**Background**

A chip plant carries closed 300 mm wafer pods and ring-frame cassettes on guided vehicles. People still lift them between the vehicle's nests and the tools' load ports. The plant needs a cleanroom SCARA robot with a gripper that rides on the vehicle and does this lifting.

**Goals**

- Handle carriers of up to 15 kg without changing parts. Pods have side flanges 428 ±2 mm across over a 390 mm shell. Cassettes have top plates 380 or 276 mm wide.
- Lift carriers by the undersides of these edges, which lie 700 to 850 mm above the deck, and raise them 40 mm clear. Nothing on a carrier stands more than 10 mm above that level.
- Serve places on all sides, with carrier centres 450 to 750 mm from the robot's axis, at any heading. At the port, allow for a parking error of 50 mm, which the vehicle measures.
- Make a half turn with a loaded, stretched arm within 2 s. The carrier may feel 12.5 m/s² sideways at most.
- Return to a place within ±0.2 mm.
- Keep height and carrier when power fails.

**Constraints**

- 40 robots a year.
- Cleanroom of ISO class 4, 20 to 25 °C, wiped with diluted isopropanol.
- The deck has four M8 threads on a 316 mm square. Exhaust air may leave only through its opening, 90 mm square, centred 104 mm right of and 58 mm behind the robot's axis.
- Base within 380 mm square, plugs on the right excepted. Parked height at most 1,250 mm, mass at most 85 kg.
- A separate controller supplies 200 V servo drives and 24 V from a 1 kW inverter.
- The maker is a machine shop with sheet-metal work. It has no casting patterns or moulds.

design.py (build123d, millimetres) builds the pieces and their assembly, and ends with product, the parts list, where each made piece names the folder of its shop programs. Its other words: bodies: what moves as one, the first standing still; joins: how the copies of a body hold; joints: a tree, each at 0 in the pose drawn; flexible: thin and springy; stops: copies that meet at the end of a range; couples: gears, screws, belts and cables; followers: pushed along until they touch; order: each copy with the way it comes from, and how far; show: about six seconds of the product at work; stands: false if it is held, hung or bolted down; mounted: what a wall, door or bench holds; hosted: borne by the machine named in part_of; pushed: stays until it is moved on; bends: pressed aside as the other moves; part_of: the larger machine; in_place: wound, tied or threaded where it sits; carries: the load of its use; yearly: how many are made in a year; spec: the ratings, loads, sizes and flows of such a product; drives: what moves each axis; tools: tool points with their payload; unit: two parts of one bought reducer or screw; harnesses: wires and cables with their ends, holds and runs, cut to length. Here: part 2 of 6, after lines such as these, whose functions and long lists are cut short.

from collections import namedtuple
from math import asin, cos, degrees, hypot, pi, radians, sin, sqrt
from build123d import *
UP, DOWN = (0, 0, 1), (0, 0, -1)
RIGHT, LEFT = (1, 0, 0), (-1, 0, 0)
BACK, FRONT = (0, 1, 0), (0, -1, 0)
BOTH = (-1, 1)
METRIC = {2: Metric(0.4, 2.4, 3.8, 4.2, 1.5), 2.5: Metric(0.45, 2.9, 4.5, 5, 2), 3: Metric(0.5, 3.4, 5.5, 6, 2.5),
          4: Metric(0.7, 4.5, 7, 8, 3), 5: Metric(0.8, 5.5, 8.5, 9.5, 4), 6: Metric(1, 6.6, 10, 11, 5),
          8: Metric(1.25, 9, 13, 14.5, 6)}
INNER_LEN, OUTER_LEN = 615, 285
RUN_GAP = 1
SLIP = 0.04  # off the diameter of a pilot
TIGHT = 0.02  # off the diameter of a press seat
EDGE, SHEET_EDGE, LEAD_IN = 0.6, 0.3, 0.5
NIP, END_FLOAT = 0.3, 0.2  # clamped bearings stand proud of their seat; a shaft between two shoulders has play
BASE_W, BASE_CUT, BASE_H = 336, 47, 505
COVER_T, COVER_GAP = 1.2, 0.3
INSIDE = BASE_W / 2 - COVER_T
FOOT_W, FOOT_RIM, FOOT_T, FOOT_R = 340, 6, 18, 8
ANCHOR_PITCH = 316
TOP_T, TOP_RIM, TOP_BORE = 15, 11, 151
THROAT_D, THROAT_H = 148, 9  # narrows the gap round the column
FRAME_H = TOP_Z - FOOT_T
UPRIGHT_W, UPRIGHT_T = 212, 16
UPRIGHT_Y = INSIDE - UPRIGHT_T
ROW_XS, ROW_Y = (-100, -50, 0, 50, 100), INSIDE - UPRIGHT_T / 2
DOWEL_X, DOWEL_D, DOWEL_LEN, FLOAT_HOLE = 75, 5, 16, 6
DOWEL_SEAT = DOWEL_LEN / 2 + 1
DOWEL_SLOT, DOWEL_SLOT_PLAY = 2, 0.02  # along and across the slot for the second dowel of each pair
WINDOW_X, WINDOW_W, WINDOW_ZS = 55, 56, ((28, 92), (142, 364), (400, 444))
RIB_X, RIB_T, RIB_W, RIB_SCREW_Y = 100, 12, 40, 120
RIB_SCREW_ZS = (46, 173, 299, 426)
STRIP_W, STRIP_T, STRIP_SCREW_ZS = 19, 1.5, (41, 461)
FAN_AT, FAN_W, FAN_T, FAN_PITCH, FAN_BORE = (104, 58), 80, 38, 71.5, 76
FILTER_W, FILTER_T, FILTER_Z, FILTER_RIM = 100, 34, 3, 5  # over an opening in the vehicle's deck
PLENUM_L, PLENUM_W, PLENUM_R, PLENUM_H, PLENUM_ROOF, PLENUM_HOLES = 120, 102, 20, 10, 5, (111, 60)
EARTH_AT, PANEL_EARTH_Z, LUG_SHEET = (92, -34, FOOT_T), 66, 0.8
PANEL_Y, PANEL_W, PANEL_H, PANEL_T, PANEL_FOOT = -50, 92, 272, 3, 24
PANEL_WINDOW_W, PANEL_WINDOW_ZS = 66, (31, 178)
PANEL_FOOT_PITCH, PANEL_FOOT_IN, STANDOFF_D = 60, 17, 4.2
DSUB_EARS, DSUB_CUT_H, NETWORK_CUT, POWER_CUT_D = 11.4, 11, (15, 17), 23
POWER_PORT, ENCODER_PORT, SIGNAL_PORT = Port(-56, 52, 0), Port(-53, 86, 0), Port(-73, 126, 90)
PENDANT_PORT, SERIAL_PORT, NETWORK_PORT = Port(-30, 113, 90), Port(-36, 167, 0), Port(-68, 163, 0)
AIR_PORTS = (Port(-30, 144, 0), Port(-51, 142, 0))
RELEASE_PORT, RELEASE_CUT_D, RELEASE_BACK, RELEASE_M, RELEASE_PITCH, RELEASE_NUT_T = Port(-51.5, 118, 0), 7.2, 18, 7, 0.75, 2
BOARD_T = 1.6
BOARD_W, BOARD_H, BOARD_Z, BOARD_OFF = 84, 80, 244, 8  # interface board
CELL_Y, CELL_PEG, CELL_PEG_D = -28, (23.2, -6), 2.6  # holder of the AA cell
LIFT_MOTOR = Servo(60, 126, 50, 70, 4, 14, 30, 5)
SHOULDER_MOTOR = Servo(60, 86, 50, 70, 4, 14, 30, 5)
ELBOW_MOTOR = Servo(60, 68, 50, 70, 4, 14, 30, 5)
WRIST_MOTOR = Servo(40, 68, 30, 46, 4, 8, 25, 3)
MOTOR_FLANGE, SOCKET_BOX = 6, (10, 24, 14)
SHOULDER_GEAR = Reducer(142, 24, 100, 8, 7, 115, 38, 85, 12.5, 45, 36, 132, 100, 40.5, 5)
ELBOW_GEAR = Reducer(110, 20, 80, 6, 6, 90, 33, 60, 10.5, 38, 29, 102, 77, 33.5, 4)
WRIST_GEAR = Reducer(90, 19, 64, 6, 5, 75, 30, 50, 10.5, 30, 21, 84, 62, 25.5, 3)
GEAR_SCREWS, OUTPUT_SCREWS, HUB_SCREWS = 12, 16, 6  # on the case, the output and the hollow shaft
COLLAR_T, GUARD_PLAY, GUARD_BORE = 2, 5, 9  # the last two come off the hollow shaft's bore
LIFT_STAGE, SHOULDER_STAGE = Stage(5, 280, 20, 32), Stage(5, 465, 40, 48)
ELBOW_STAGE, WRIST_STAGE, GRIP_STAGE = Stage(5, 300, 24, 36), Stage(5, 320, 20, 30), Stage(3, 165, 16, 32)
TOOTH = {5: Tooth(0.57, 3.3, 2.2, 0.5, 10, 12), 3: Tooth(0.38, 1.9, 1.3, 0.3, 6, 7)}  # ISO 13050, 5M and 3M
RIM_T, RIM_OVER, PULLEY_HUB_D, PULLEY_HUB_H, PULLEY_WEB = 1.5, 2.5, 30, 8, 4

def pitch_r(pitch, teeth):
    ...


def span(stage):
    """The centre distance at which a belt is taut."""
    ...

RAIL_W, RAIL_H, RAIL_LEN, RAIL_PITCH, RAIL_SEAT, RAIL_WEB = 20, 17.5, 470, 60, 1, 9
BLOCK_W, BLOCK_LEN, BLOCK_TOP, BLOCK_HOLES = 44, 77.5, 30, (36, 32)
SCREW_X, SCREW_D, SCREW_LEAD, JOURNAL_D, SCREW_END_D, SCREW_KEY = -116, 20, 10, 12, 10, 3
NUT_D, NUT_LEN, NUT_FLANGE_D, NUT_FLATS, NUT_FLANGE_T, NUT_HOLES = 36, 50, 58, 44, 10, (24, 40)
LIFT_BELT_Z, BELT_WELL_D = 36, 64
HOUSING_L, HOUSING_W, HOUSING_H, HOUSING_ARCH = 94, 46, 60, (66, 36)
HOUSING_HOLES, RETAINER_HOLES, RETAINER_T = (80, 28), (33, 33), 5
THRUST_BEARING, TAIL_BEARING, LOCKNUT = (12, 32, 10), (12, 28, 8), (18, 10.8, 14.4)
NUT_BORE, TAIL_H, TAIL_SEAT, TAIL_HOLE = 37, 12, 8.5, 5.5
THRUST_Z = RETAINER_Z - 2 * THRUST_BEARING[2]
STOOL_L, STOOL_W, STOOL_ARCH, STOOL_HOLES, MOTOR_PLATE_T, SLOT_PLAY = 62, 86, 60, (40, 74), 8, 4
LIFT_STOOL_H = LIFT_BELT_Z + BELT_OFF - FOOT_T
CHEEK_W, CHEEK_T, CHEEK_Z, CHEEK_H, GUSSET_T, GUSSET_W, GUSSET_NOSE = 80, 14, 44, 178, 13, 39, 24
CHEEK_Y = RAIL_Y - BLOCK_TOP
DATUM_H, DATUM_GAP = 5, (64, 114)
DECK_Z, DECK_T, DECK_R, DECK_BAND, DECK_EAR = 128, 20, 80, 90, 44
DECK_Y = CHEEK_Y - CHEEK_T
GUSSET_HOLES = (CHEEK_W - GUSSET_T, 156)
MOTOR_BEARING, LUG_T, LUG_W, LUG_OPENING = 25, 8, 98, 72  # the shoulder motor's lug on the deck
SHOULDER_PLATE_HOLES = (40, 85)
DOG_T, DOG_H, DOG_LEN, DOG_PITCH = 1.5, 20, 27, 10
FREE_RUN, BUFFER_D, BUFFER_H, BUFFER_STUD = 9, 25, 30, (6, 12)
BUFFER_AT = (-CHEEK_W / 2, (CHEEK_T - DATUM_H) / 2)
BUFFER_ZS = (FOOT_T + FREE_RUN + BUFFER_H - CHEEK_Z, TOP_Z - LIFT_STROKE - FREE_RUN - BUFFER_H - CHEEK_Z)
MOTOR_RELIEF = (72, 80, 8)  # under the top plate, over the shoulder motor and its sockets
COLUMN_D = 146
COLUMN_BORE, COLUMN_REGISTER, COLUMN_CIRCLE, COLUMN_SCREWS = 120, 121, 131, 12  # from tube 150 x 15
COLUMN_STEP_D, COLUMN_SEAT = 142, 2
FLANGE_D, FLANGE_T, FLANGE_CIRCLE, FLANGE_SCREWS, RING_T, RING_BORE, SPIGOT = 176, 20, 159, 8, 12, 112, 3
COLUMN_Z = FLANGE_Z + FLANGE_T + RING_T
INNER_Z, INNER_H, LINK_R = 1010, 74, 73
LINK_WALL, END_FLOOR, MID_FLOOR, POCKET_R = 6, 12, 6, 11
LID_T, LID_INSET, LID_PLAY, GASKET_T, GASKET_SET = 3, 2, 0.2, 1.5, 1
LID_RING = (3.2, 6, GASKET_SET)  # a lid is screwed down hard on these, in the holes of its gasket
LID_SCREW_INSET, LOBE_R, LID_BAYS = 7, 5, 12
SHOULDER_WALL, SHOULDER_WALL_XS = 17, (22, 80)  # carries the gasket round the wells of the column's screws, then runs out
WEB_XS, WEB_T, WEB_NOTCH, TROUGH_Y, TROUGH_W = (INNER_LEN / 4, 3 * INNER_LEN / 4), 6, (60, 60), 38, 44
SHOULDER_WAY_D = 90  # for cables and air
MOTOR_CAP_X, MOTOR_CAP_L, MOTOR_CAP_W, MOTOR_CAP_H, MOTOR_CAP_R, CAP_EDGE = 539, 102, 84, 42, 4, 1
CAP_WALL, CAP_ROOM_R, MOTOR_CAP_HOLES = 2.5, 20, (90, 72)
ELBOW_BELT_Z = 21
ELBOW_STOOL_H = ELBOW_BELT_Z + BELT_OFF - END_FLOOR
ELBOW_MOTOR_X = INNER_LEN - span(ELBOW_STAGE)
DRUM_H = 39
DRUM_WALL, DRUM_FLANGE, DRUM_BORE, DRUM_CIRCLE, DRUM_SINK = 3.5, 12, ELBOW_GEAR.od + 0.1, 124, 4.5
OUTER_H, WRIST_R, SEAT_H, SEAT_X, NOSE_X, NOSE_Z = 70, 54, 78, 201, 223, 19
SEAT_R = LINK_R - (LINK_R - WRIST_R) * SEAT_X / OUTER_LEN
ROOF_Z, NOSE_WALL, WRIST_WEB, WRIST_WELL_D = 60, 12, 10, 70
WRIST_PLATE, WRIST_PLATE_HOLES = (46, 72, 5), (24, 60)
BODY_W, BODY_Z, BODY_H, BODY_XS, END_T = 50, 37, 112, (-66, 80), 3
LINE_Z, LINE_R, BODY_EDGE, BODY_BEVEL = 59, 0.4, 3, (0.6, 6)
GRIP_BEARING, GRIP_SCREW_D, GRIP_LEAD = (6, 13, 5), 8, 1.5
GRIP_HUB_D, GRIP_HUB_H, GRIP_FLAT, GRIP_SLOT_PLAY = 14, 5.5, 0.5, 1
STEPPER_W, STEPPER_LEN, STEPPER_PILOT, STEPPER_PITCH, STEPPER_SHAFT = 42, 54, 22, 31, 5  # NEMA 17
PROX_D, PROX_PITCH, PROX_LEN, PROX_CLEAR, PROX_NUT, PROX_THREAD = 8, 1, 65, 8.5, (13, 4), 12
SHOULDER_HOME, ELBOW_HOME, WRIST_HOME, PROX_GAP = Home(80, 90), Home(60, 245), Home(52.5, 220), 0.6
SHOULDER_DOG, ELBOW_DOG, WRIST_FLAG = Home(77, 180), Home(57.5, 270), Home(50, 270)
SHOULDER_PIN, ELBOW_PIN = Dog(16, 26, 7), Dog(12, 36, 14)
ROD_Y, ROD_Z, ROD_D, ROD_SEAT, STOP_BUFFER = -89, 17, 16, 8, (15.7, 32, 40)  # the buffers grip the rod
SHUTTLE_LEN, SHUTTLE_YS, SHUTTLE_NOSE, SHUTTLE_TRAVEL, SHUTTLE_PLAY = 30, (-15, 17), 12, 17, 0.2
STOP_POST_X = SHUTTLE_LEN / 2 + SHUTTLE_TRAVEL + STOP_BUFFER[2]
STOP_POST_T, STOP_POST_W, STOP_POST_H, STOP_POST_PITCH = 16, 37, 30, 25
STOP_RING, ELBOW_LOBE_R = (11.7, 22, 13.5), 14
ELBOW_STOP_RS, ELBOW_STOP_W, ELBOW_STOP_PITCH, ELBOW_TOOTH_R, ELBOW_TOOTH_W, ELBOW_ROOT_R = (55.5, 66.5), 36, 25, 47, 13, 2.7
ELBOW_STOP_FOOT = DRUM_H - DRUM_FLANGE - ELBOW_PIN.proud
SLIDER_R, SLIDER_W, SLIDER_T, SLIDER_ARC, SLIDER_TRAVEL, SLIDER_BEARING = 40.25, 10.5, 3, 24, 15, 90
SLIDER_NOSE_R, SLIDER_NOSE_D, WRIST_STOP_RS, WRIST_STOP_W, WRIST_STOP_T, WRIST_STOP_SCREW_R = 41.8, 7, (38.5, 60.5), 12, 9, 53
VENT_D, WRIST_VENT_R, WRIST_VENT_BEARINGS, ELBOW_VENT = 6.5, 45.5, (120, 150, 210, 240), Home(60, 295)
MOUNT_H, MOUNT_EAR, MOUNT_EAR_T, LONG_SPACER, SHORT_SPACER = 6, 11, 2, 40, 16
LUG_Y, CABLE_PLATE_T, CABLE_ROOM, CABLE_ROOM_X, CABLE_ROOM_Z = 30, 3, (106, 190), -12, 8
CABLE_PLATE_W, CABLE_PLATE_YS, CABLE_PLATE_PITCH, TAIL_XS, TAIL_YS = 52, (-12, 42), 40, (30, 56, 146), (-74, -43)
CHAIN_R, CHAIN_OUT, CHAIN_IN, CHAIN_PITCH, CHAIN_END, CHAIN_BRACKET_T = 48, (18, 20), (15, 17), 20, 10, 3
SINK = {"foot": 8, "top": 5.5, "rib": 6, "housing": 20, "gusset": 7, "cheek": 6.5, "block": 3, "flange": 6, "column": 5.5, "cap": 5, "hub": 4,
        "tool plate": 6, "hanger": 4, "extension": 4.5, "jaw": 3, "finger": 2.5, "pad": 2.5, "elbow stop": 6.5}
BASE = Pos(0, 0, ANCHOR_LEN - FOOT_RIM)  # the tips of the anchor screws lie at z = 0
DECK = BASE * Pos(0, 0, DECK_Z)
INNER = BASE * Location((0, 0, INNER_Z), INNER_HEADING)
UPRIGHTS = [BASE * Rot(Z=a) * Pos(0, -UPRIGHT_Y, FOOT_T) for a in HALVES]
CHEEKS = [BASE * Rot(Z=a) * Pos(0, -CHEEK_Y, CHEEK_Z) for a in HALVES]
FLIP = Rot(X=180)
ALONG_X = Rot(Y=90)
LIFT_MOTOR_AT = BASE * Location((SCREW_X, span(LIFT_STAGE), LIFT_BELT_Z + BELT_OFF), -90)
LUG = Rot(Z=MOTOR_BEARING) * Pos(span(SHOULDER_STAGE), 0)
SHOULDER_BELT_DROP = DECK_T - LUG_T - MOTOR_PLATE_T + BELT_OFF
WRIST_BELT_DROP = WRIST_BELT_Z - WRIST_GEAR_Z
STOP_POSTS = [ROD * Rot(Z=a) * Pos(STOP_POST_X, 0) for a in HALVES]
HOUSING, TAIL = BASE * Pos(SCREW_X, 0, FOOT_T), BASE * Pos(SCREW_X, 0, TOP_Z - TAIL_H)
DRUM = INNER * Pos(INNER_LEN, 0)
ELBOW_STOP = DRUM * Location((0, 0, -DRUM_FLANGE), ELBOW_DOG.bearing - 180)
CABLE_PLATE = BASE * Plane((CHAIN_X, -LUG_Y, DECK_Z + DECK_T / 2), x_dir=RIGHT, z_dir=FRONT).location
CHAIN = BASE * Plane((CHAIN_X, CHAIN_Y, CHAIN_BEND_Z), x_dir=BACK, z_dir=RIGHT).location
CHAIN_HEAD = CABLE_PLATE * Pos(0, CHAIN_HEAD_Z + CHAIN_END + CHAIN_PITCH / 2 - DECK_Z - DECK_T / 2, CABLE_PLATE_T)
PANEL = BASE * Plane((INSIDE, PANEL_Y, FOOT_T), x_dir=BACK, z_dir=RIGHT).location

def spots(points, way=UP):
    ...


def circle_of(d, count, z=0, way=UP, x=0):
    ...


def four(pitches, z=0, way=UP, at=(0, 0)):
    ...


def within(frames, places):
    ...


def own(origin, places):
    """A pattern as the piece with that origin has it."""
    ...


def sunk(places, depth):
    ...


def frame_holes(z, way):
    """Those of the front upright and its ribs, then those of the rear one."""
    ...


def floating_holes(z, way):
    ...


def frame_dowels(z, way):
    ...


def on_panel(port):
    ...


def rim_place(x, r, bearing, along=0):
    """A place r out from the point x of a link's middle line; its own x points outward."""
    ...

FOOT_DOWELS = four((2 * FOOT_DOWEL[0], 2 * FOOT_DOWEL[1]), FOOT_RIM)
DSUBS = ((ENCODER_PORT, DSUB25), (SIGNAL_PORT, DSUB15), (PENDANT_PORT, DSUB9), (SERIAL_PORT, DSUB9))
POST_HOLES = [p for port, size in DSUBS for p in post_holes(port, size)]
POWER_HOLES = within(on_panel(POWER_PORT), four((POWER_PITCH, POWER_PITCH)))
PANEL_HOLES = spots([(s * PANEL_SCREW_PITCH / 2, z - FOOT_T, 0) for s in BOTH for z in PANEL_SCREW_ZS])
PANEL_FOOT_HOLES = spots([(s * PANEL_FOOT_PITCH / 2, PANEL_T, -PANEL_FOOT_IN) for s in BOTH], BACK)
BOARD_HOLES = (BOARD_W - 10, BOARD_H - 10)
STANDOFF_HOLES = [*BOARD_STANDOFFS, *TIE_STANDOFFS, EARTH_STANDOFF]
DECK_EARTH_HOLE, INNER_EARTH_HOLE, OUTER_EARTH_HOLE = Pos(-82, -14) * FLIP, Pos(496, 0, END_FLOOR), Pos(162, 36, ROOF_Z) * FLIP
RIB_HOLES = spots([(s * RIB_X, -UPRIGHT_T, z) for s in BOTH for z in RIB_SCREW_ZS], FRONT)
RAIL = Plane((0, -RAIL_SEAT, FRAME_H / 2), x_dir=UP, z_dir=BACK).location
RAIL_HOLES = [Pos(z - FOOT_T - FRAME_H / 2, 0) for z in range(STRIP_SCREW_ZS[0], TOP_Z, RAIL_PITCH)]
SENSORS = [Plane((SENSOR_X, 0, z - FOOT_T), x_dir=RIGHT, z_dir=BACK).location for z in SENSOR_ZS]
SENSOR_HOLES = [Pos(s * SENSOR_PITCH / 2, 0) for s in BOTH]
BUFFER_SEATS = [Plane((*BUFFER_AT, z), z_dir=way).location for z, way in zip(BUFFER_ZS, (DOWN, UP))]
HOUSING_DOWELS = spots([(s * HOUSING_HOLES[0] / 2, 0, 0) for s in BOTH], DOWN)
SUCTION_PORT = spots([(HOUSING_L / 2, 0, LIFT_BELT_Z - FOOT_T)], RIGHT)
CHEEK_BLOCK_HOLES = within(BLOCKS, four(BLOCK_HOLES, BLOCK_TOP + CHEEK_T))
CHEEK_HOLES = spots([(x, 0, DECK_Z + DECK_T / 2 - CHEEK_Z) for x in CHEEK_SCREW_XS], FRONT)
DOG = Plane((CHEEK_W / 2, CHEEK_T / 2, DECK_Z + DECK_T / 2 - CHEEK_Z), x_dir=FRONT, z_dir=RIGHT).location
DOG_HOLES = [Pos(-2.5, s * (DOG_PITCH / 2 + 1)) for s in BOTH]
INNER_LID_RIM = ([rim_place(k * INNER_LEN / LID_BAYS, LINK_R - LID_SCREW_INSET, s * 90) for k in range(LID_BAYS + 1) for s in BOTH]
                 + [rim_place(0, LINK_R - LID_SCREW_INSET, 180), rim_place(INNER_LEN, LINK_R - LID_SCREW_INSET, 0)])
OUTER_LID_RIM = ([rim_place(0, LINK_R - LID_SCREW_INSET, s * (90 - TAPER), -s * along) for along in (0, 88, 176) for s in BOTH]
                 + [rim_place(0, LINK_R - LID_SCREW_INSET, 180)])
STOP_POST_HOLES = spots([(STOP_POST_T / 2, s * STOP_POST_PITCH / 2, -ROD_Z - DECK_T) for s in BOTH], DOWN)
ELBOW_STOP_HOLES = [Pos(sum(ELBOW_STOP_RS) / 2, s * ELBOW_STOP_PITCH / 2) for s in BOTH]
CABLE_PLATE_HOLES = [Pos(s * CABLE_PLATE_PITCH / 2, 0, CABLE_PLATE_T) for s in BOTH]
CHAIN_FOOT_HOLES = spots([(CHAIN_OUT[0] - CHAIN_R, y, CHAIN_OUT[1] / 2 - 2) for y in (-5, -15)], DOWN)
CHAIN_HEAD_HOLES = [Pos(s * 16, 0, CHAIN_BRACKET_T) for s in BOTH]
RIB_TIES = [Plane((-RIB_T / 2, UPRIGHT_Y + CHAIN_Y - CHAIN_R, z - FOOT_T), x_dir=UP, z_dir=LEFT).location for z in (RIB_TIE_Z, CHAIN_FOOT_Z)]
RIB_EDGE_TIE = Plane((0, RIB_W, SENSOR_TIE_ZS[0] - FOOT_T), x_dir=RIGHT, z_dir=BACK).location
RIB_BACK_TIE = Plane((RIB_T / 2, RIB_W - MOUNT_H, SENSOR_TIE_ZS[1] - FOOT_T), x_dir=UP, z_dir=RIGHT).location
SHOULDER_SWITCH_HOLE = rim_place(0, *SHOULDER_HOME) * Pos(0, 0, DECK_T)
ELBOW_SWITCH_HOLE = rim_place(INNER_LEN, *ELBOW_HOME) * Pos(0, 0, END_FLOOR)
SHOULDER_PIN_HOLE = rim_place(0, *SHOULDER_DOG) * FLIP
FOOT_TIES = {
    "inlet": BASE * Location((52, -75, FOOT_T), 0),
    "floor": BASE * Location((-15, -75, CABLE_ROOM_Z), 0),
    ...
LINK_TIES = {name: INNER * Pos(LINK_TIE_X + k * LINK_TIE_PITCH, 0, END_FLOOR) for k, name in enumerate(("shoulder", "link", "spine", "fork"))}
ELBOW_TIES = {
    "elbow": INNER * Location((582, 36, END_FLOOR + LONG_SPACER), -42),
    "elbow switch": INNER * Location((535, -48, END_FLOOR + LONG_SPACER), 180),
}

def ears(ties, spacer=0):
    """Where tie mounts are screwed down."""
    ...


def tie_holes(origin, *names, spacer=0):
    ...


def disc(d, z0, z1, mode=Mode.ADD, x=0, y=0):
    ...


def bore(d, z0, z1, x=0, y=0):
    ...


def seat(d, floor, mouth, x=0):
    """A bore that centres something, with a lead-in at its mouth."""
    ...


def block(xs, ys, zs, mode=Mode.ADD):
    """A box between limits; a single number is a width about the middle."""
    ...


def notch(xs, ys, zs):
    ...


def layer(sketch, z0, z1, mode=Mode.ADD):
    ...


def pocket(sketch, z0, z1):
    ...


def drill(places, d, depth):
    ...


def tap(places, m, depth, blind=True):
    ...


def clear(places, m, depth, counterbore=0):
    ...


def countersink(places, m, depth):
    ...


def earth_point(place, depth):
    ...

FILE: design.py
def dowel_seats(places, d=DOWEL_D, depth=DOWEL_SEAT):
    """A hole for the first dowel of a pair, and for the second a slot that points at it, so that their distance may stray."""
    hole, slot = places
    drill([hole], d, depth)
    mouth = Plane(slot.position, x_dir=hole.position - slot.position, z_dir=slot.z_axis.direction)
    extrude(mouth * round_ended(d + DOWEL_SLOT, d + DOWEL_SLOT_PLAY), amount=depth, dir=-mouth.z_dir, mode=Mode.SUBTRACT)


def tension_slots(pitches, m, z0, z1):
    with BuildSketch() as slots:
        with GridLocations(*pitches, 2, 2):
            SlotCenterToCenter(SLOT_PLAY, METRIC[m].clear)
    pocket(slots.sketch, z0, z1)


def rim_at(part, z):
    """The outer edges of the largest level face at that height."""
    level = [f for f in part.faces().filter_by(Plane.XY) if abs(f.center().Z - z) < 1e-4]
    return max(level, key=lambda f: f.outer_wire().length).outer_wire().edges()


# ---- Outlines
def oblong(length, width, r, x=0, y=0):
    with BuildSketch() as s:
        with Locations((x, y)):
            RectangleRounded(length, width, r)
    return s.sketch


def filter_outline(inset=0):
    return oblong(FILTER_W - 2 * inset, FILTER_W - 2 * inset, POCKET_R)


def octagon(inset=0, r=0):
    with BuildSketch() as s:
        Rectangle(BASE_W - 2 * inset, BASE_W - 2 * inset)
        chamfer(s.vertices(), BASE_CUT - inset * (2 - sqrt(2)))
        if r:
            fillet(s.vertices(), r)
    return s.sketch


def hull(r0, r1, x1, x0=0):
    """Two round ends joined by their tangents."""
    lean = asin((r0 - r1) / (x1 - x0))
    a, b = (x0 + r0 * sin(lean), r0 * cos(lean)), (x1 + r1 * sin(lean), r1 * cos(lean))
    with BuildSketch() as s:
        with BuildLine():
            ThreePointArc(a, (x0 - r0, 0), (a[0], -a[1]))
            Line((a[0], -a[1]), (b[0], -b[1]))
            ThreePointArc((b[0], -b[1]), (x1 + r1, 0), b)
            Line(b, a)
        make_face()
    return s.sketch


def round_ended(length, width, x=0):
    with BuildSketch() as s:
        with Locations((x, 0)):
            SlotOverall(length, width)
    return s.sketch


def slider_arc(angle, width):
    with BuildSketch() as s:
        with BuildLine(mode=Mode.PRIVATE) as middle:
            CenterArc((0, 0), SLIDER_R, -angle / 2, angle)
        SlotArc(middle.wire(), width)
    return s.sketch


def inner_outline(inset=0):
    return hull(LINK_R - inset, LINK_R - inset, INNER_LEN)


def outer_outline(inset=0):
    return hull(LINK_R - inset, WRIST_R - inset, OUTER_LEN)


def seat_outline(inset=0):
    return hull(SEAT_R - inset, WRIST_R - inset, OUTER_LEN, SEAT_X)


def outer_lid_outline(inset):
    with BuildSketch() as s:
        add(outer_outline(inset))
        split(bisect_by=Plane.YZ.offset(NOSE_X - inset), keep=Keep.BOTTOM)
        fillet(s.vertices().group_by(Axis.X)[-1], POCKET_R - inset)
    return s.sketch


def inner_room(webs=()):
    (knee, end), narrow, wide = SHOULDER_WALL_XS, LINK_R - SHOULDER_WALL, LINK_R - LINK_WALL
    with BuildSketch() as s:
        with BuildLine():
            for side in BOTH:
                Polyline((0, side * narrow), (knee, side * narrow), (end, side * wide), (INNER_LEN, side * wide))
            ThreePointArc((0, narrow), (-narrow, 0), (0, -narrow))
            ThreePointArc((INNER_LEN, wide), (INNER_LEN + wide, 0), (INNER_LEN, -wide))
        make_face()
        with Locations(*[p for p in INNER_LID_RIM if p.position.X > end and all(abs(p.position.X - x) > WEB_T for x in webs)]):
            Circle(LOBE_R, mode=Mode.SUBTRACT)
        for x in webs:
            with Locations((x, 0)):
                Rectangle(WEB_T, 2 * LINK_R, mode=Mode.SUBTRACT)
    return Sketch([bay.fillet_2d(POCKET_R, [v for v in bay.vertices() if v.X > knee / 2]) for bay in s.faces()])


def outer_room():
    with BuildSketch() as s:
        add(outer_outline(LINK_WALL))
        split(bisect_by=Plane.YZ.offset(NOSE_X - NOSE_WALL), keep=Keep.BOTTOM)
        with Locations(*OUTER_LID_RIM):
            Circle(LOBE_R, mode=Mode.SUBTRACT)
        with Locations(rim_place(0, *ELBOW_DOG)):
            Circle(ELBOW_LOBE_R, mode=Mode.SUBTRACT)
        fillet(s.vertices(), POCKET_R)
    return s.sketch


def wrist_stop_outline(play=0):
    inner, outer = WRIST_STOP_RS
    with BuildSketch() as s:
        with Locations((inner, 0)):
            Rectangle(outer - inner - play, WRIST_STOP_W - play, align=(Align.MIN, Align.CENTER))
        fillet(s.vertices().group_by(Axis.X)[-1], 4.5)
    return s.sketch


def tip_r(pitch, teeth):
    return pitch_r(pitch, teeth) - TOOTH[pitch].line


def groove_r(pitch, teeth):
    """From a pulley's axis to the centre of a groove."""
    return tip_r(pitch, teeth) - TOOTH[pitch].depth + TOOTH[pitch].groove / 2


def toothed(pitch, teeth):
    tooth = TOOTH[pitch]
    with BuildSketch() as s:
        Circle(tip_r(pitch, teeth))
        with PolarLocations(groove_r(pitch, teeth), teeth, 180 / teeth):
            Circle(tooth.groove / 2, mode=Mode.SUBTRACT)
        fillet(s.vertices(), tooth.corner)
    return s.sketch


def key_top(shaft, key):
    return shaft / 2 + 0.4 * key  # DIN 6885


def keyway_top(shaft, key):
    return key_top(shaft, key) + 0.3


def body_outline():
    """The gripper housing's section, about its lower edge."""
    side, (cut, rise) = BODY_W / 2, BODY_BEVEL
    with BuildSketch() as s:
        Polygon((side - cut, 0), (side, rise), (side, BODY_H), (-side, BODY_H), (-side, rise), (cut - side, 0), align=None)
        fillet(s.vertices().group_by(Axis.Y)[-1], BODY_EDGE)
    return s.sketch


# ---- Base
def make_foot_plate():
    with BuildPart() as p:
        layer(oblong(FOOT_W, FOOT_W, FOOT_R), 0, FOOT_RIM)
        chamfer(rim_at(p, FOOT_RIM), EDGE)
        layer(octagon(COVER_T, 3), FOOT_RIM, FOOT_T)  # the covers wrap round it
        clear(four((ANCHOR_PITCH, ANCHOR_PITCH), FOOT_RIM), 8, FOOT_RIM)
        drill(FOOT_DOWELS, 6, FOOT_RIM)
        clear(frame_holes(0, DOWN), 5, FOOT_T, SINK["foot"])
        drill(floating_holes(0, DOWN), FLOAT_HOLE, FOOT_T)
        dowel_seats(frame_dowels(FOOT_T, UP))
        pocket(oblong(*CABLE_ROOM, POCKET_R, CABLE_ROOM_X), CABLE_ROOM_Z, FOOT_T)
        tap(tie_holes(BASE, *FOOT_TIES), 3, CABLE_ROOM_Z)
        pocket(Pos(FAN_AT) * filter_outline(-COVER_GAP), FILTER_Z, FOOT_T)
        pocket(Pos(FAN_AT) * filter_outline(FILTER_RIM), 0, FOOT_T)
        tap(four(PLENUM_HOLES, FOOT_T, UP, FAN_AT), 3, 7)
        tap(four(HOUSING_HOLES, FOOT_T, UP, (SCREW_X, 0)), 6, 12)
        dowel_seats([place * FLIP for place in own(BASE, within(HOUSING, HOUSING_DOWELS))])
        bore(BELT_WELL_D, CABLE_ROOM_Z, FOOT_T, SCREW_X)  # a new lift belt passes under the screw's end here
        tap(within(own(BASE, [LIFT_MOTOR_AT]), four(STOOL_HOLES, -LIFT_STOOL_H)), 5, 10)
        tap(within(own(BASE, [PANEL]), sunk(PANEL_FOOT_HOLES, PANEL_T)), 4, 10)
        earth_point(Pos(EARTH_AT), 10)
    return p.part


def make_plenum():
    """Holds the filter down on its gaskets and carries the fan."""
    with BuildPart() as p:
        layer(oblong(PLENUM_L, PLENUM_W, PLENUM_R), 0, PLENUM_H)
        pocket(filter_outline(FILTER_RIM), 0, PLENUM_H - PLENUM_ROOF)
        bore(FAN_BORE, 0, PLENUM_H)
        tap(four((FAN_PITCH, FAN_PITCH), PLENUM_H), 4, PLENUM_ROOF, blind=False)
        clear(four(PLENUM_HOLES, PLENUM_H), 3, PLENUM_H)
    return p.part


def make_top_plate():
    with BuildPart() as p:
        layer(octagon(), TOP_T - TOP_RIM, TOP_T)
        chamfer(rim_at(p, TOP_T - TOP_RIM), EDGE / 2)
        layer(octagon(COVER_T, 3), 0, TOP_T - TOP_RIM)
        bore(TOP_BORE, THROAT_H, TOP_T)
        bore(THROAT_D, 0, TOP_T)
        chamfer(p.edges().group_by(Axis.Z)[-1], EDGE)
        clear(frame_holes(TOP_T, UP), 5, TOP_T, SINK["top"])
        drill(floating_holes(TOP_T, UP), FLOAT_HOLE, TOP_T)
        dowel_seats(frame_dowels(0, DOWN))
        tap(four(RETAINER_HOLES, 0, DOWN, (SCREW_X, 0)), 4, 9)  # for the tail housing
        pocket(LUG * oblong(*MOTOR_RELIEF[:2], POCKET_R, 0, -SOCKET_BOX[0] / 2), 0, MOTOR_RELIEF[2])
    return p.part


def make_upright():
    with BuildPart() as p:
        block(UPRIGHT_W, (-UPRIGHT_T, 0), (0, FRAME_H))
        notch(RAIL_W + 0.1, (-RAIL_SEAT, 0), (0, FRAME_H))
        with BuildSketch(Plane.XZ):
            for low, high in WINDOW_ZS:
                with Locations(*[(s * WINDOW_X, (low + high) / 2) for s in BOTH]):
                    RectangleRounded(WINDOW_W, high - low, POCKET_R)
        extrude(amount=UPRIGHT_T, mode=Mode.SUBTRACT)
        for z, way in ((0, DOWN), (FRAME_H, UP)):
            tap(spots([(x, -UPRIGHT_T / 2, z) for x in ROW_XS], way), 5, 12)
            drill(spots([(s * DOWEL_X, -UPRIGHT_T / 2, z) for s in BOTH], way), DOWEL_D - TIGHT, DOWEL_SEAT)
        clear(RIB_HOLES, 5, UPRIGHT_T, SINK["rib"])
        tap(within(RAIL, RAIL_HOLES), 5, UPRIGHT_T, blind=False)  # the end holes also take the cover strip's screws
        tap(within(SENSORS, SENSOR_HOLES), 3, 8)
    return p.part


def make_rib():
    with BuildPart() as p:
        block(RIB_T, (0, RIB_W), (0, FRAME_H))
        for z, way in ((0, DOWN), (FRAME_H, UP)):
            tap(spots([(0, UPRIGHT_Y - RIB_SCREW_Y, z)], way), 5, 12)
        tap(spots([(0, 0, z) for z in RIB_SCREW_ZS], FRONT), 5, 12)
        tap(ears([*RIB_TIES, RIB_EDGE_TIE, RIB_BACK_TIE]) + own(UPRIGHTS[0] * Pos(-RIB_X, 0), within(CHAIN, sunk(CHAIN_FOOT_HOLES, CHAIN_BRACKET_T))), 3, 7)
    return p.part


def cover(window):
    height = BASE_H - TOP_RIM - FOOT_RIM - COVER_GAP
    with BuildPart() as p:
        with BuildSketch():
            add(octagon(0, 2 * COVER_T))
            add(octagon(COVER_T, COVER_T), mode=Mode.SUBTRACT)
            split(bisect_by=Plane.YZ.offset(COVER_GAP))
        extrude(amount=height, dir=UP)
        skin = octagon(0, 2 * COVER_T).wire()
        chamfer([edge for z in (0, height) for edge in rim_at(p, z) if skin.distance_to(edge.center() - (0, 0, z)) < SHEET_EDGE], SHEET_EDGE)
        clear(spots([(0, BASE_W / 2, z - FOOT_RIM) for z in STRIP_SCREW_ZS], BACK), 5, BASE_W)
        if window:
            low, high = PANEL_WINDOW_ZS
            with BuildSketch(Plane.YZ.offset(INSIDE)):
                with Locations((PANEL_Y, (low + high) / 2 - FOOT_RIM)):
                    RectangleRounded(PANEL_WINDOW_W, high - low, 2)
            extrude(amount=COVER_T, mode=Mode.SUBTRACT)
            chamfer(p.faces().sort_by(Axis.X)[-1].inner_wires()[0].edges(), SHEET_EDGE)
            clear(own(BASE * Pos(0, 0, FOOT_RIM), within(PANEL, sunk(PANEL_HOLES, -COVER_T))), 3, COVER_T)
    return p.part


def make_right_cover():
    return cover(window=True)


def make_left_cover():
    return cover(window=False)


def make_cover_strip():
    with BuildPart() as p:
        block(STRIP_W, (-STRIP_T, 0), (0, BASE_H - TOP_RIM - FOOT_RIM - COVER_GAP))
        chamfer(p.faces().sort_by(Axis.Y)[0].edges(), SHEET_EDGE)
        clear(spots([(0, 0, z - FOOT_RIM) for z in STRIP_SCREW_ZS], BACK), 5, STRIP_T)
    return p.part


def make_connector_panel():
    with BuildPart() as p:
        with BuildSketch(Plane.YZ) as s:
            Polygon((0, 0), (0, -PANEL_FOOT), (PANEL_T, -PANEL_FOOT), (PANEL_T, -PANEL_T), (PANEL_H, -PANEL_T), (PANEL_H, 0), align=None)
            fillet(s.vertices().sort_by_distance((PANEL_T, -PANEL_T))[0], PANEL_T)
            fillet(s.vertices().sort_by_distance((0, 0))[0], 2 * PANEL_T)
        extrude(amount=PANEL_W / 2, both=True)
        with BuildSketch():
            for port, size in DSUBS:
                with Locations(on_panel(port)):
                    RectangleRounded(size.length - DSUB_EARS, DSUB_CUT_H, 1)
            with Locations(on_panel(NETWORK_PORT)):
                Rectangle(*NETWORK_CUT)
        extrude(amount=-PANEL_T, mode=Mode.SUBTRACT)
        drill([on_panel(POWER_PORT)], POWER_CUT_D, PANEL_T)
        drill([on_panel(RELEASE_PORT)], RELEASE_CUT_D, PANEL_T)
        tap([on_panel(port) for port in AIR_PORTS], 5, PANEL_T, blind=False)
        tap(POST_HOLES + POWER_HOLES + PANEL_HOLES, 3, PANEL_T, blind=False)
        drill(sunk(STANDOFF_HOLES, -PANEL_T), STANDOFF_D, PANEL_T)
        clear(PANEL_FOOT_HOLES, 4, PANEL_T)
    return p.part


def bare_board(size, holes, pegs=()):
    with BuildPart() as p:
        layer(oblong(*size, 2), 0, BOARD_T)
        drill(four(holes, BOARD_T), 3.2, BOARD_T)
        if pegs:
            drill(pegs, CELL_PEG_D, BOARD_T)
    return p.part


def make_interface_board():
    return bare_board((BOARD_W, BOARD_H), BOARD_HOLES, [Pos(s * CELL_PEG[0], CELL_Y + s * CELL_PEG[1], BOARD_T) for s in BOTH])


# ---- Lift and carriage
def make_bearing_housing():
    with BuildPart() as p:
        layer(oblong(HOUSING_L, HOUSING_W, 2), 0, HOUSING_H)
        notch(HOUSING_ARCH[0], HOUSING_W, (0, HOUSING_ARCH[1]))
        seat(THRUST_BEARING[1], THRUST_Z - FOOT_T, HOUSING_H)
        bore(THRUST_BEARING[1] - 4, 0, HOUSING_H)
        clear(four(HOUSING_HOLES, HOUSING_H), 6, HOUSING_H, SINK["housing"])
        drill(HOUSING_DOWELS, DOWEL_D - TIGHT, DOWEL_SEAT)
        tap(four(RETAINER_HOLES, HOUSING_H), 4, 9)
        tap(SUCTION_PORT, 5, (HOUSING_L - HOUSING_ARCH[0]) / 2, blind=False)  # the belt's dust is drawn off here
    return p.part


def make_bearing_retainer():
    with BuildPart() as p:
        layer(oblong(HOUSING_W, HOUSING_W, 5), 0, RETAINER_T)
        bore(THRUST_BEARING[1] - 5, 0, RETAINER_T)
        clear(four(RETAINER_HOLES, RETAINER_T), 4, RETAINER_T)
    return p.part


def make_tail_housing():
    """The ball screw's upper end floats in its bearing."""
    with BuildPart() as p:
        layer(oblong(HOUSING_W, HOUSING_W, 5), 0, TAIL_H)
        seat(TAIL_BEARING[1] - TIGHT, TAIL_H - TAIL_SEAT, TAIL_H)
        bore(TAIL_BEARING[1] - 4, 0, TAIL_H)
        drill(four(RETAINER_HOLES, TAIL_H), TAIL_HOLE, TAIL_H)
    return p.part


def motor_seat(motor, thickness):
    seat(motor.pilot, -thickness, 0)
    tap(circle_of(motor.circle, 4), motor.screw, thickness, blind=False)


def motor_stool(motor, height):
    with BuildPart() as p:
        layer(oblong(STOOL_L, STOOL_W, 3), -height, 0)
        notch(STOOL_L, STOOL_ARCH, (-height, -MOTOR_PLATE_T))
        motor_seat(motor, MOTOR_PLATE_T)
        tension_slots(STOOL_HOLES, 5, -height, 0)
    return p.part


def make_lift_motor_stool():
    stool = motor_stool(LIFT_MOTOR, LIFT_STOOL_H)
    with BuildPart() as p:
        add(stool)
        tap(tie_holes(LIFT_MOTOR_AT, "stool"), 3, 7)
    return p.part

def make_elbow_motor_stool():
    return motor_stool(ELBOW_MOTOR, ELBOW_STOOL_H)


def make_shoulder_motor_plate():
    with BuildPart() as p:
        layer(oblong(STOOL_L, LUG_W, 3), -MOTOR_PLATE_T, 0)
        motor_seat(SHOULDER_MOTOR, MOTOR_PLATE_T)
        tension_slots(SHOULDER_PLATE_HOLES, 5, -MOTOR_PLATE_T, 0)
    return p.part


def make_wrist_motor_plate():
    length, width, thickness = WRIST_PLATE
    with BuildPart() as p:
        layer(oblong(length, width, 6), -thickness, 0)
        motor_seat(WRIST_MOTOR, thickness)
        tension_slots(WRIST_PLATE_HOLES, 4, -thickness, 0)
    return p.part


def make_deck():
    gear, reach = SHOULDER_GEAR, span(SHOULDER_STAGE)
    with BuildPart() as p:
        with BuildSketch() as s:
            Circle(DECK_R)
            Rectangle(DECK_BAND, 2 * DECK_Y)
            with Locations((0, -DECK_Y)):
                Rectangle(2 * (STOP_POST_X + STOP_POST_T), DECK_EAR, align=(Align.CENTER, Align.MIN))
            Rectangle(NUT_FLATS / 2 + 4 - SCREW_X, 2 * LUG_Y, align=(Align.MAX, Align.CENTER))
            Rectangle(reach + STOOL_L / 2, LUG_W, rotation=MOTOR_BEARING, align=(Align.MIN, Align.CENTER))
            fillet([v for v in s.vertices() if hypot(v.X, v.Y) < DECK_R + 15], POCKET_R)
        extrude(amount=DECK_T)
        pocket(LUG * oblong(STOOL_L + 30, LUG_W + 30, 1, 10), LUG_T, DECK_T)
        pocket(LUG * hull(LUG_OPENING / 2, LUG_OPENING / 2, STOOL_L, -SLOT_PLAY / 2), 0, DECK_T)
        tap(within(LUG, four(SHOULDER_PLATE_HOLES, LUG_T)), 5, LUG_T, blind=False)
        seat(gear.boss_d, 0, DECK_T)
        tap(circle_of(gear.case_circle, GEAR_SCREWS, DECK_T), gear.screw, 13)
        bore(NUT_BORE, 0, DECK_T, SCREW_X)
        drill(four(NUT_HOLES, DECK_T, UP, (SCREW_X, 0)), FLOAT_HOLE, DECK_T)
        clear(four(GUSSET_HOLES, DECK_T), 6, DECK_T, SINK["gusset"])
        tap(within(own(DECK, CHEEKS), sunk(CHEEK_HOLES, CHEEK_T)), 6, 15)
        tap(own(DECK, within(CABLE_PLATE, sunk(CABLE_PLATE_HOLES, CABLE_PLATE_T))), 4, 9)
        tap(tie_holes(DECK, "deck", "lug", "shoulder switch"), 3, 7)
        tap([SHOULDER_SWITCH_HOLE], PROX_D, DECK_T, blind=False)
        clear(own(DECK, within(STOP_POSTS, STOP_POST_HOLES)), 8, DECK_T)
        earth_point(DECK_EARTH_HOLE, 7)
    return p.part


def make_stop_post():
    """About the rod's axis."""
    with BuildPart() as p:
        block((0, STOP_POST_T), STOP_POST_W, (-ROD_Z, STOP_POST_H - ROD_Z))
        drill(spots([(0, 0, 0)], LEFT), ROD_D, ROD_SEAT + END_FLOAT)
        tap(sunk(STOP_POST_HOLES, DECK_T), 8, 22)
    return p.part


def make_stop_shuttle():
    """The stop pin pushes it to either end of its rod, so that the shoulder makes a full turn. Its sole keeps it upright."""
    top = SHOULDER_GEAR.face - RUN_GAP - ROD_Z
    with BuildPart() as p:
        block(SHUTTLE_LEN, SHUTTLE_YS, (SHUTTLE_PLAY - ROD_Z, top - SHOULDER_PIN.proud))
        block(SHUTTLE_NOSE, SHUTTLE_YS, (0, top))
        drill(spots([(SHUTTLE_LEN / 2, 0, 0)], RIGHT), ROD_D + 2 * SLIP, SHUTTLE_LEN)
    return p.part


def make_cable_plate():
    half, (low, high), (heel, instep, tip), (sole, top) = CABLE_PLATE_W / 2, CABLE_PLATE_YS, TAIL_XS, TAIL_YS
    with BuildPart() as p:
        with BuildSketch() as s:
            Polygon((-half, high), (-half, low), (heel, sole), (tip, sole), (tip, top), (instep, top), (half, low), (half, high), align=None)
            fillet(s.vertices(), 4)
        extrude(amount=CABLE_PLATE_T)
        clear(CABLE_PLATE_HOLES, 4, CABLE_PLATE_T)
        tap(tie_holes(CABLE_PLATE, "chain head", "under", "column") + own(CABLE_PLATE, within(CHAIN_HEAD, sunk(CHAIN_HEAD_HOLES, CHAIN_BRACKET_T))), 3, CABLE_PLATE_T, blind=False)
    return p.part


def make_cheek():
    """Its wing carries the buffers and the blocks' shoulders."""
    ledge, wing = DECK_Z - CHEEK_Z, (BUFFER_AT[0] - BUFFER_D / 2, -BLOCK_W / 2)
    with BuildPart() as p:
        block((wing[1], CHEEK_W / 2), (0, CHEEK_T), (0, CHEEK_H))
        block(wing, (-DATUM_H, CHEEK_T), BUFFER_ZS)
        notch(wing, (-DATUM_H, 0), DATUM_GAP)
        for x, root in ((-CHEEK_W / 2, BUFFER_ZS[0]), (CHEEK_W / 2 - GUSSET_T, 0)):
            with BuildSketch(Plane.YZ.offset(x)):
                Polygon((CHEEK_T, root), (CHEEK_T + GUSSET_W, ledge - GUSSET_NOSE), (CHEEK_T + GUSSET_W, ledge), (CHEEK_T, ledge), align=None)
            extrude(amount=GUSSET_T, dir=RIGHT)
        clear(CHEEK_BLOCK_HOLES, 5, CHEEK_T, SINK["block"])
        clear(CHEEK_HOLES, 6, CHEEK_T, SINK["cheek"])
        tap(spots([(s * GUSSET_HOLES[0] / 2, CHEEK_Y - GUSSET_HOLES[1] / 2, ledge) for s in BOTH]), 6, 14)
        tap(within(DOG, DOG_HOLES), 3, 6)
        tap(BUFFER_SEATS, BUFFER_STUD[0], BUFFER_STUD[1] + 2)
    return p.part


def make_sensor_dog():
    with BuildPart() as p:
        layer(oblong(DOG_LEN, DOG_H, 1, (DOG_LEN - CHEEK_T) / 2), 0, DOG_T)
        clear(sunk(DOG_HOLES, -DOG_T), 3, DOG_T)
    return p.part


# ---- Pulleys, each about the middle of its belt
def set_screw_at(r, z):
    return Pos(r, 0, z) * ALONG_X


HUB_SCREW_Z = TOOTH[5].face / 2 + RIM_T + PULLEY_HUB_H / 2
GRIP_HUB_SCREW_Z = -(TOOTH[3].face + GRIP_HUB_H) / 2


def keyed_pulley(teeth, shaft, key, hub=True):
    """Flanged on one side; its mate is flanged on the other."""
    half, r = TOOTH[5].face / 2, tip_r(5, teeth)
    top = half + RIM_T + hub * PULLEY_HUB_H
    with BuildPart() as p:
        layer(toothed(5, teeth), -half, half)
        disc(round(2 * (r + RIM_OVER)), half, half + RIM_T)
        if hub:
            disc(PULLEY_HUB_D, half + RIM_T, top)
        bore(shaft, -half, top)
        notch((0, keyway_top(shaft, key)), key, (-half, top))
        tap([set_screw_at(r, hub * HUB_SCREW_Z)], 4, r - shaft / 2, blind=False)
    return p.part


def make_lift_screw_pulley():
    return keyed_pulley(LIFT_STAGE.large, SCREW_END_D, SCREW_KEY)


def make_lift_motor_pulley():
    return keyed_pulley(LIFT_STAGE.small, LIFT_MOTOR.shaft, LIFT_MOTOR.key)


def make_motor_pulley():  # on the elbow motor
    return keyed_pulley(ELBOW_STAGE.small, ELBOW_MOTOR.shaft, ELBOW_MOTOR.key)


def make_shoulder_motor_pulley():
    return keyed_pulley(SHOULDER_STAGE.small, SHOULDER_MOTOR.shaft, SHOULDER_MOTOR.key)


def make_wrist_motor_pulley():
    return keyed_pulley(WRIST_STAGE.small, WRIST_MOTOR.shaft, WRIST_MOTOR.key, hub=False)


def input_pulley(gear, teeth, drop):
    """Screwed to the end of a reducer's hollow shaft; drop: from the reducer's seat to the middle of the belt."""
    half, end = TOOTH[5].face / 2, drop - gear.boss - gear.stub
    rim = -half - RIM_T if gear is SHOULDER_GEAR else half
    with BuildPart() as p:
        layer(toothed(5, teeth), -half, half)
        disc(round(2 * (tip_r(5, teeth) + RIM_OVER)), rim, rim + RIM_T)
        disc(gear.shaft + 9, half, end + SPIGOT)
        seat(gear.shaft, end, end + SPIGOT)
        bore(gear.hollow - GUARD_PLAY + 2 * RUN_GAP, -half, end)
        bore(gear.hub_circle + 7.5, -half - RIM_T, end - PULLEY_WEB)
        drill(circle_of(gear.hub_circle, HUB_SCREWS, end), 3.2, PULLEY_WEB)
    return p.part


def make_shoulder_pulley():
    return input_pulley(SHOULDER_GEAR, SHOULDER_STAGE.large, SHOULDER_BELT_DROP)


def make_elbow_pulley():
    return input_pulley(ELBOW_GEAR, ELBOW_STAGE.large, ELBOW_BELT_Z)


def make_wrist_pulley():
    return input_pulley(WRIST_GEAR, WRIST_STAGE.large, WRIST_BELT_DROP)


def grip_pulley(teeth, shaft, hub=False):
    half, r = TOOTH[3].face / 2, tip_r(3, teeth)
    with BuildPart() as p:
        layer(toothed(3, teeth), -half, half)
        disc(round(2 * r + 3), half, half + 1)
        if hub:
            disc(GRIP_HUB_D, -half - GRIP_HUB_H, -half)
        bore(shaft, -half - GRIP_HUB_H, half + 1)
        tap([set_screw_at(r, hub * GRIP_HUB_SCREW_Z)], 3, r, blind=False)
    return p.part


def make_grip_motor_pulley():
    return grip_pulley(GRIP_STAGE.small, STEPPER_SHAFT)


def make_grip_screw_pulley():
    return grip_pulley(GRIP_STAGE.large, GRIP_BEARING[0], hub=True)


def guard_tube(gear, drop):
    """Keeps the cables off the fast hollow shaft; its collar is trapped on the output's pilot."""
    length = gear.face + gear.pilot + drop + TOOTH[5].face / 2 + RIM_T * (gear is SHOULDER_GEAR) + 1
    with BuildPart() as p:
        disc(gear.shaft + 12, 0, COLLAR_T)
        disc(gear.hollow - GUARD_PLAY, -length, 0)
        disc(gear.hollow - 0.1, COLLAR_T, COLLAR_T + 5)
        bore(gear.hollow - GUARD_BORE, -length, COLLAR_T + 5)
        chamfer(p.edges().filter_by(GeomType.CIRCLE).group_by(SortBy.RADIUS)[0], 0.8)
    return p.part


def make_shoulder_guard_tube():
    return guard_tube(SHOULDER_GEAR, SHOULDER_BELT_DROP)


def make_elbow_guard_tube():
    return guard_tube(ELBOW_GEAR, ELBOW_BELT_Z)


def make_wrist_guard_tube():
    return guard_tube(WRIST_GEAR, WRIST_BELT_DROP)


# ---- Column and links
def make_shoulder_flange():
    gear = SHOULDER_GEAR
    with BuildPart() as p:
        disc(FLANGE_D, 0, FLANGE_T)
        disc(RING_BORE - SLIP, FLANGE_T, FLANGE_T + SPIGOT)
        chamfer(rim_at(p, 0) + rim_at(p, FLANGE_T + SPIGOT), EDGE)
        seat(gear.pilot_d, gear.pilot + COLLAR_T, 0)
        bore(gear.hollow, 0, FLANGE_T + SPIGOT)
        clear(circle_of(gear.out_circle, OUTPUT_SCREWS, FLANGE_T + SPIGOT), gear.screw, FLANGE_T + SPIGOT, SINK["flange"])
        tap(circle_of(FLANGE_CIRCLE, FLANGE_SCREWS, FLANGE_T), 6, FLANGE_T, blind=False)
        drill([SHOULDER_PIN_HOLE], SHOULDER_PIN.d - 1.5 * TIGHT, FLANGE_T)
    return p.part


def make_column_foot():
    with BuildPart() as p:
        disc(FLANGE_D, 0, RING_T)
        disc(COLUMN_REGISTER - SLIP, RING_T, RING_T + SPIGOT)
        chamfer(rim_at(p, RING_T) + rim_at(p, RING_T + SPIGOT), EDGE)
        seat(RING_BORE, RING_T + SPIGOT, 0)
        clear(circle_of(COLUMN_CIRCLE, COLUMN_SCREWS, 0, DOWN), 5, RING_T, SINK["column"])
        clear(circle_of(FLANGE_CIRCLE, FLANGE_SCREWS, RING_T), 6, RING_T)
    return p.part


def make_column():
    length = INNER_Z + COLUMN_SEAT - COLUMN_Z
    step = length - COLUMN_SEAT - RUN_GAP
    with BuildPart() as p:
        disc(COLUMN_D, 0, step)
        chamfer(rim_at(p, step), EDGE / 2)
        disc(COLUMN_STEP_D - SLIP, step, length)
        chamfer(rim_at(p, length), LEAD_IN)
        bore(COLUMN_BORE, 0, length)
        seat(COLUMN_REGISTER, SPIGOT + RUN_GAP, 0)
        tap(circle_of(COLUMN_CIRCLE, COLUMN_SCREWS, 0, DOWN) + circle_of(COLUMN_CIRCLE, COLUMN_SCREWS, length), 5, 12)
    return p.part


def make_inner_link():
    gear, ledge = ELBOW_GEAR, INNER_H - LID_T - GASKET_SET
    bays = inner_room(WEB_XS)
    with BuildPart() as p:
        layer(inner_outline(), 0, INNER_H)
        chamfer(rim_at(p, 0) + rim_at(p, INNER_H), EDGE)
        pocket(inner_outline(LID_INSET), ledge, INNER_H)
        pocket(bays, END_FLOOR, ledge)
        for s in BOTH:  # a spine stays between them
            pocket(oblong(WEB_XS[1] - WEB_XS[0] - 2 * WEB_T, TROUGH_W, POCKET_R, sum(WEB_XS) / 2, s * TROUGH_Y), MID_FLOOR, END_FLOOR)
        for x in WEB_XS:
            notch((x - WEB_T, x + WEB_T), WEB_NOTCH[0], (INNER_H - WEB_NOTCH[1], INNER_H))
        bore(COLUMN_STEP_D, 0, COLUMN_SEAT)  # left bare, like the column's end, which it earths
        bore(SHOULDER_WAY_D, 0, END_FLOOR)
        clear(circle_of(COLUMN_CIRCLE, COLUMN_SCREWS, ledge), 5, ledge, ledge - END_FLOOR)
        seat(gear.boss_d, END_FLOOR, 0, INNER_LEN)
        tap(circle_of(gear.case_circle, GEAR_SCREWS, 0, DOWN, INNER_LEN), gear.screw, END_FLOOR, blind=False)
        clear(circle_of(DRUM_CIRCLE, 4, END_FLOOR, UP, INNER_LEN), 4, END_FLOOR, DRUM_SINK)
        tap(four(STOOL_HOLES, END_FLOOR, UP, (ELBOW_MOTOR_X, 0)), 5, 8)
        tap(sunk(INNER_LID_RIM, -ledge), 3, 8)
        tap(tie_holes(INNER, *LINK_TIES) + tie_holes(INNER, *ELBOW_TIES, spacer=LONG_SPACER), 3, 7)
        tap([ELBOW_SWITCH_HOLE], PROX_D, END_FLOOR, blind=False)
        drill([rim_place(INNER_LEN, *ELBOW_VENT) * FLIP], VENT_D, END_FLOOR)
        earth_point(INNER_EARTH_HOLE, 7)
    return p.part


def motor_cap_room(x=0):
    return oblong(MOTOR_CAP_L - 2 * CAP_WALL, MOTOR_CAP_W - 2 * CAP_WALL, CAP_ROOM_R, x)


def make_inner_lid():
    with BuildPart() as p:
        layer(inner_outline(LID_INSET + LID_PLAY), -LID_T, 0)
        pocket(motor_cap_room(MOTOR_CAP_X), -LID_T, 0)
        countersink(INNER_LID_RIM, 3, LID_T)
        clear(four(MOTOR_CAP_HOLES, 0, UP, (MOTOR_CAP_X, 0)), 3, LID_T)
    return p.part


def make_inner_gasket():
    with BuildPart() as p:
        layer(inner_outline(LID_INSET + LID_PLAY), 0, GASKET_T)
        pocket(inner_room(), 0, GASKET_T)
        drill(sunk(INNER_LID_RIM, -GASKET_T), LID_RING[1], GASKET_T)
    return p.part


def make_motor_cap():
    with BuildPart() as p:
        layer(oblong(MOTOR_CAP_L, MOTOR_CAP_W, MOTOR_CAP_R), 0, MOTOR_CAP_H)
        chamfer(rim_at(p, MOTOR_CAP_H), CAP_EDGE)
        pocket(motor_cap_room(), 0, MOTOR_CAP_H - CAP_WALL)
        tap(four(MOTOR_CAP_HOLES, 0, DOWN), 3, 7)
    return p.part


def make_elbow_drum():
    with BuildPart() as p:
        disc(2 * LINK_R, -DRUM_H, 0)
        chamfer(p.edges().filter_by(GeomType.CIRCLE), EDGE / 2)
        seat(DRUM_BORE, -DRUM_H, 0)
        bore(2 * (LINK_R - DRUM_WALL), -DRUM_H, -DRUM_FLANGE)
        tap(circle_of(DRUM_CIRCLE, 4), 4, DRUM_FLANGE, blind=False)
        drill([rim_place(0, *ELBOW_HOME)], PROX_CLEAR, DRUM_FLANGE)
        drill([rim_place(0, *ELBOW_VENT)], VENT_D, DRUM_FLANGE)
        clear(own(DRUM, within(ELBOW_STOP, sunk(ELBOW_STOP_HOLES, -DRUM_FLANGE))), 6, DRUM_FLANGE, SINK["elbow stop"])
    return p.part


def make_elbow_stop():
    """About the elbow's axis. The pin passes under its foot, and its tooth reaches in under the reducer's case."""
    foot, tooth, bottom = ELBOW_STOP_W / 2, ELBOW_TOOTH_W / 2, DRUM_FLANGE - DRUM_H
    with BuildPart() as p:
        with BuildSketch(Plane.YZ.offset(ELBOW_TOOTH_R)) as s:
            Rectangle(2 * foot, ELBOW_STOP_FOOT, align=(Align.CENTER, Align.MAX))
            Rectangle(2 * tooth, -bottom, align=(Align.CENTER, Align.MAX))
            fillet(s.vertices().sort_by_distance((0, -ELBOW_STOP_FOOT))[:2], ELBOW_ROOT_R)
        extrude(amount=ELBOW_STOP_RS[1] - ELBOW_TOOTH_R)
        notch((0, ELBOW_STOP_RS[0]), ELBOW_STOP_W, (-ELBOW_STOP_FOOT - ELBOW_ROOT_R, 0))
        tap(ELBOW_STOP_HOLES, 6, ELBOW_STOP_FOOT, blind=False)
    return p.part
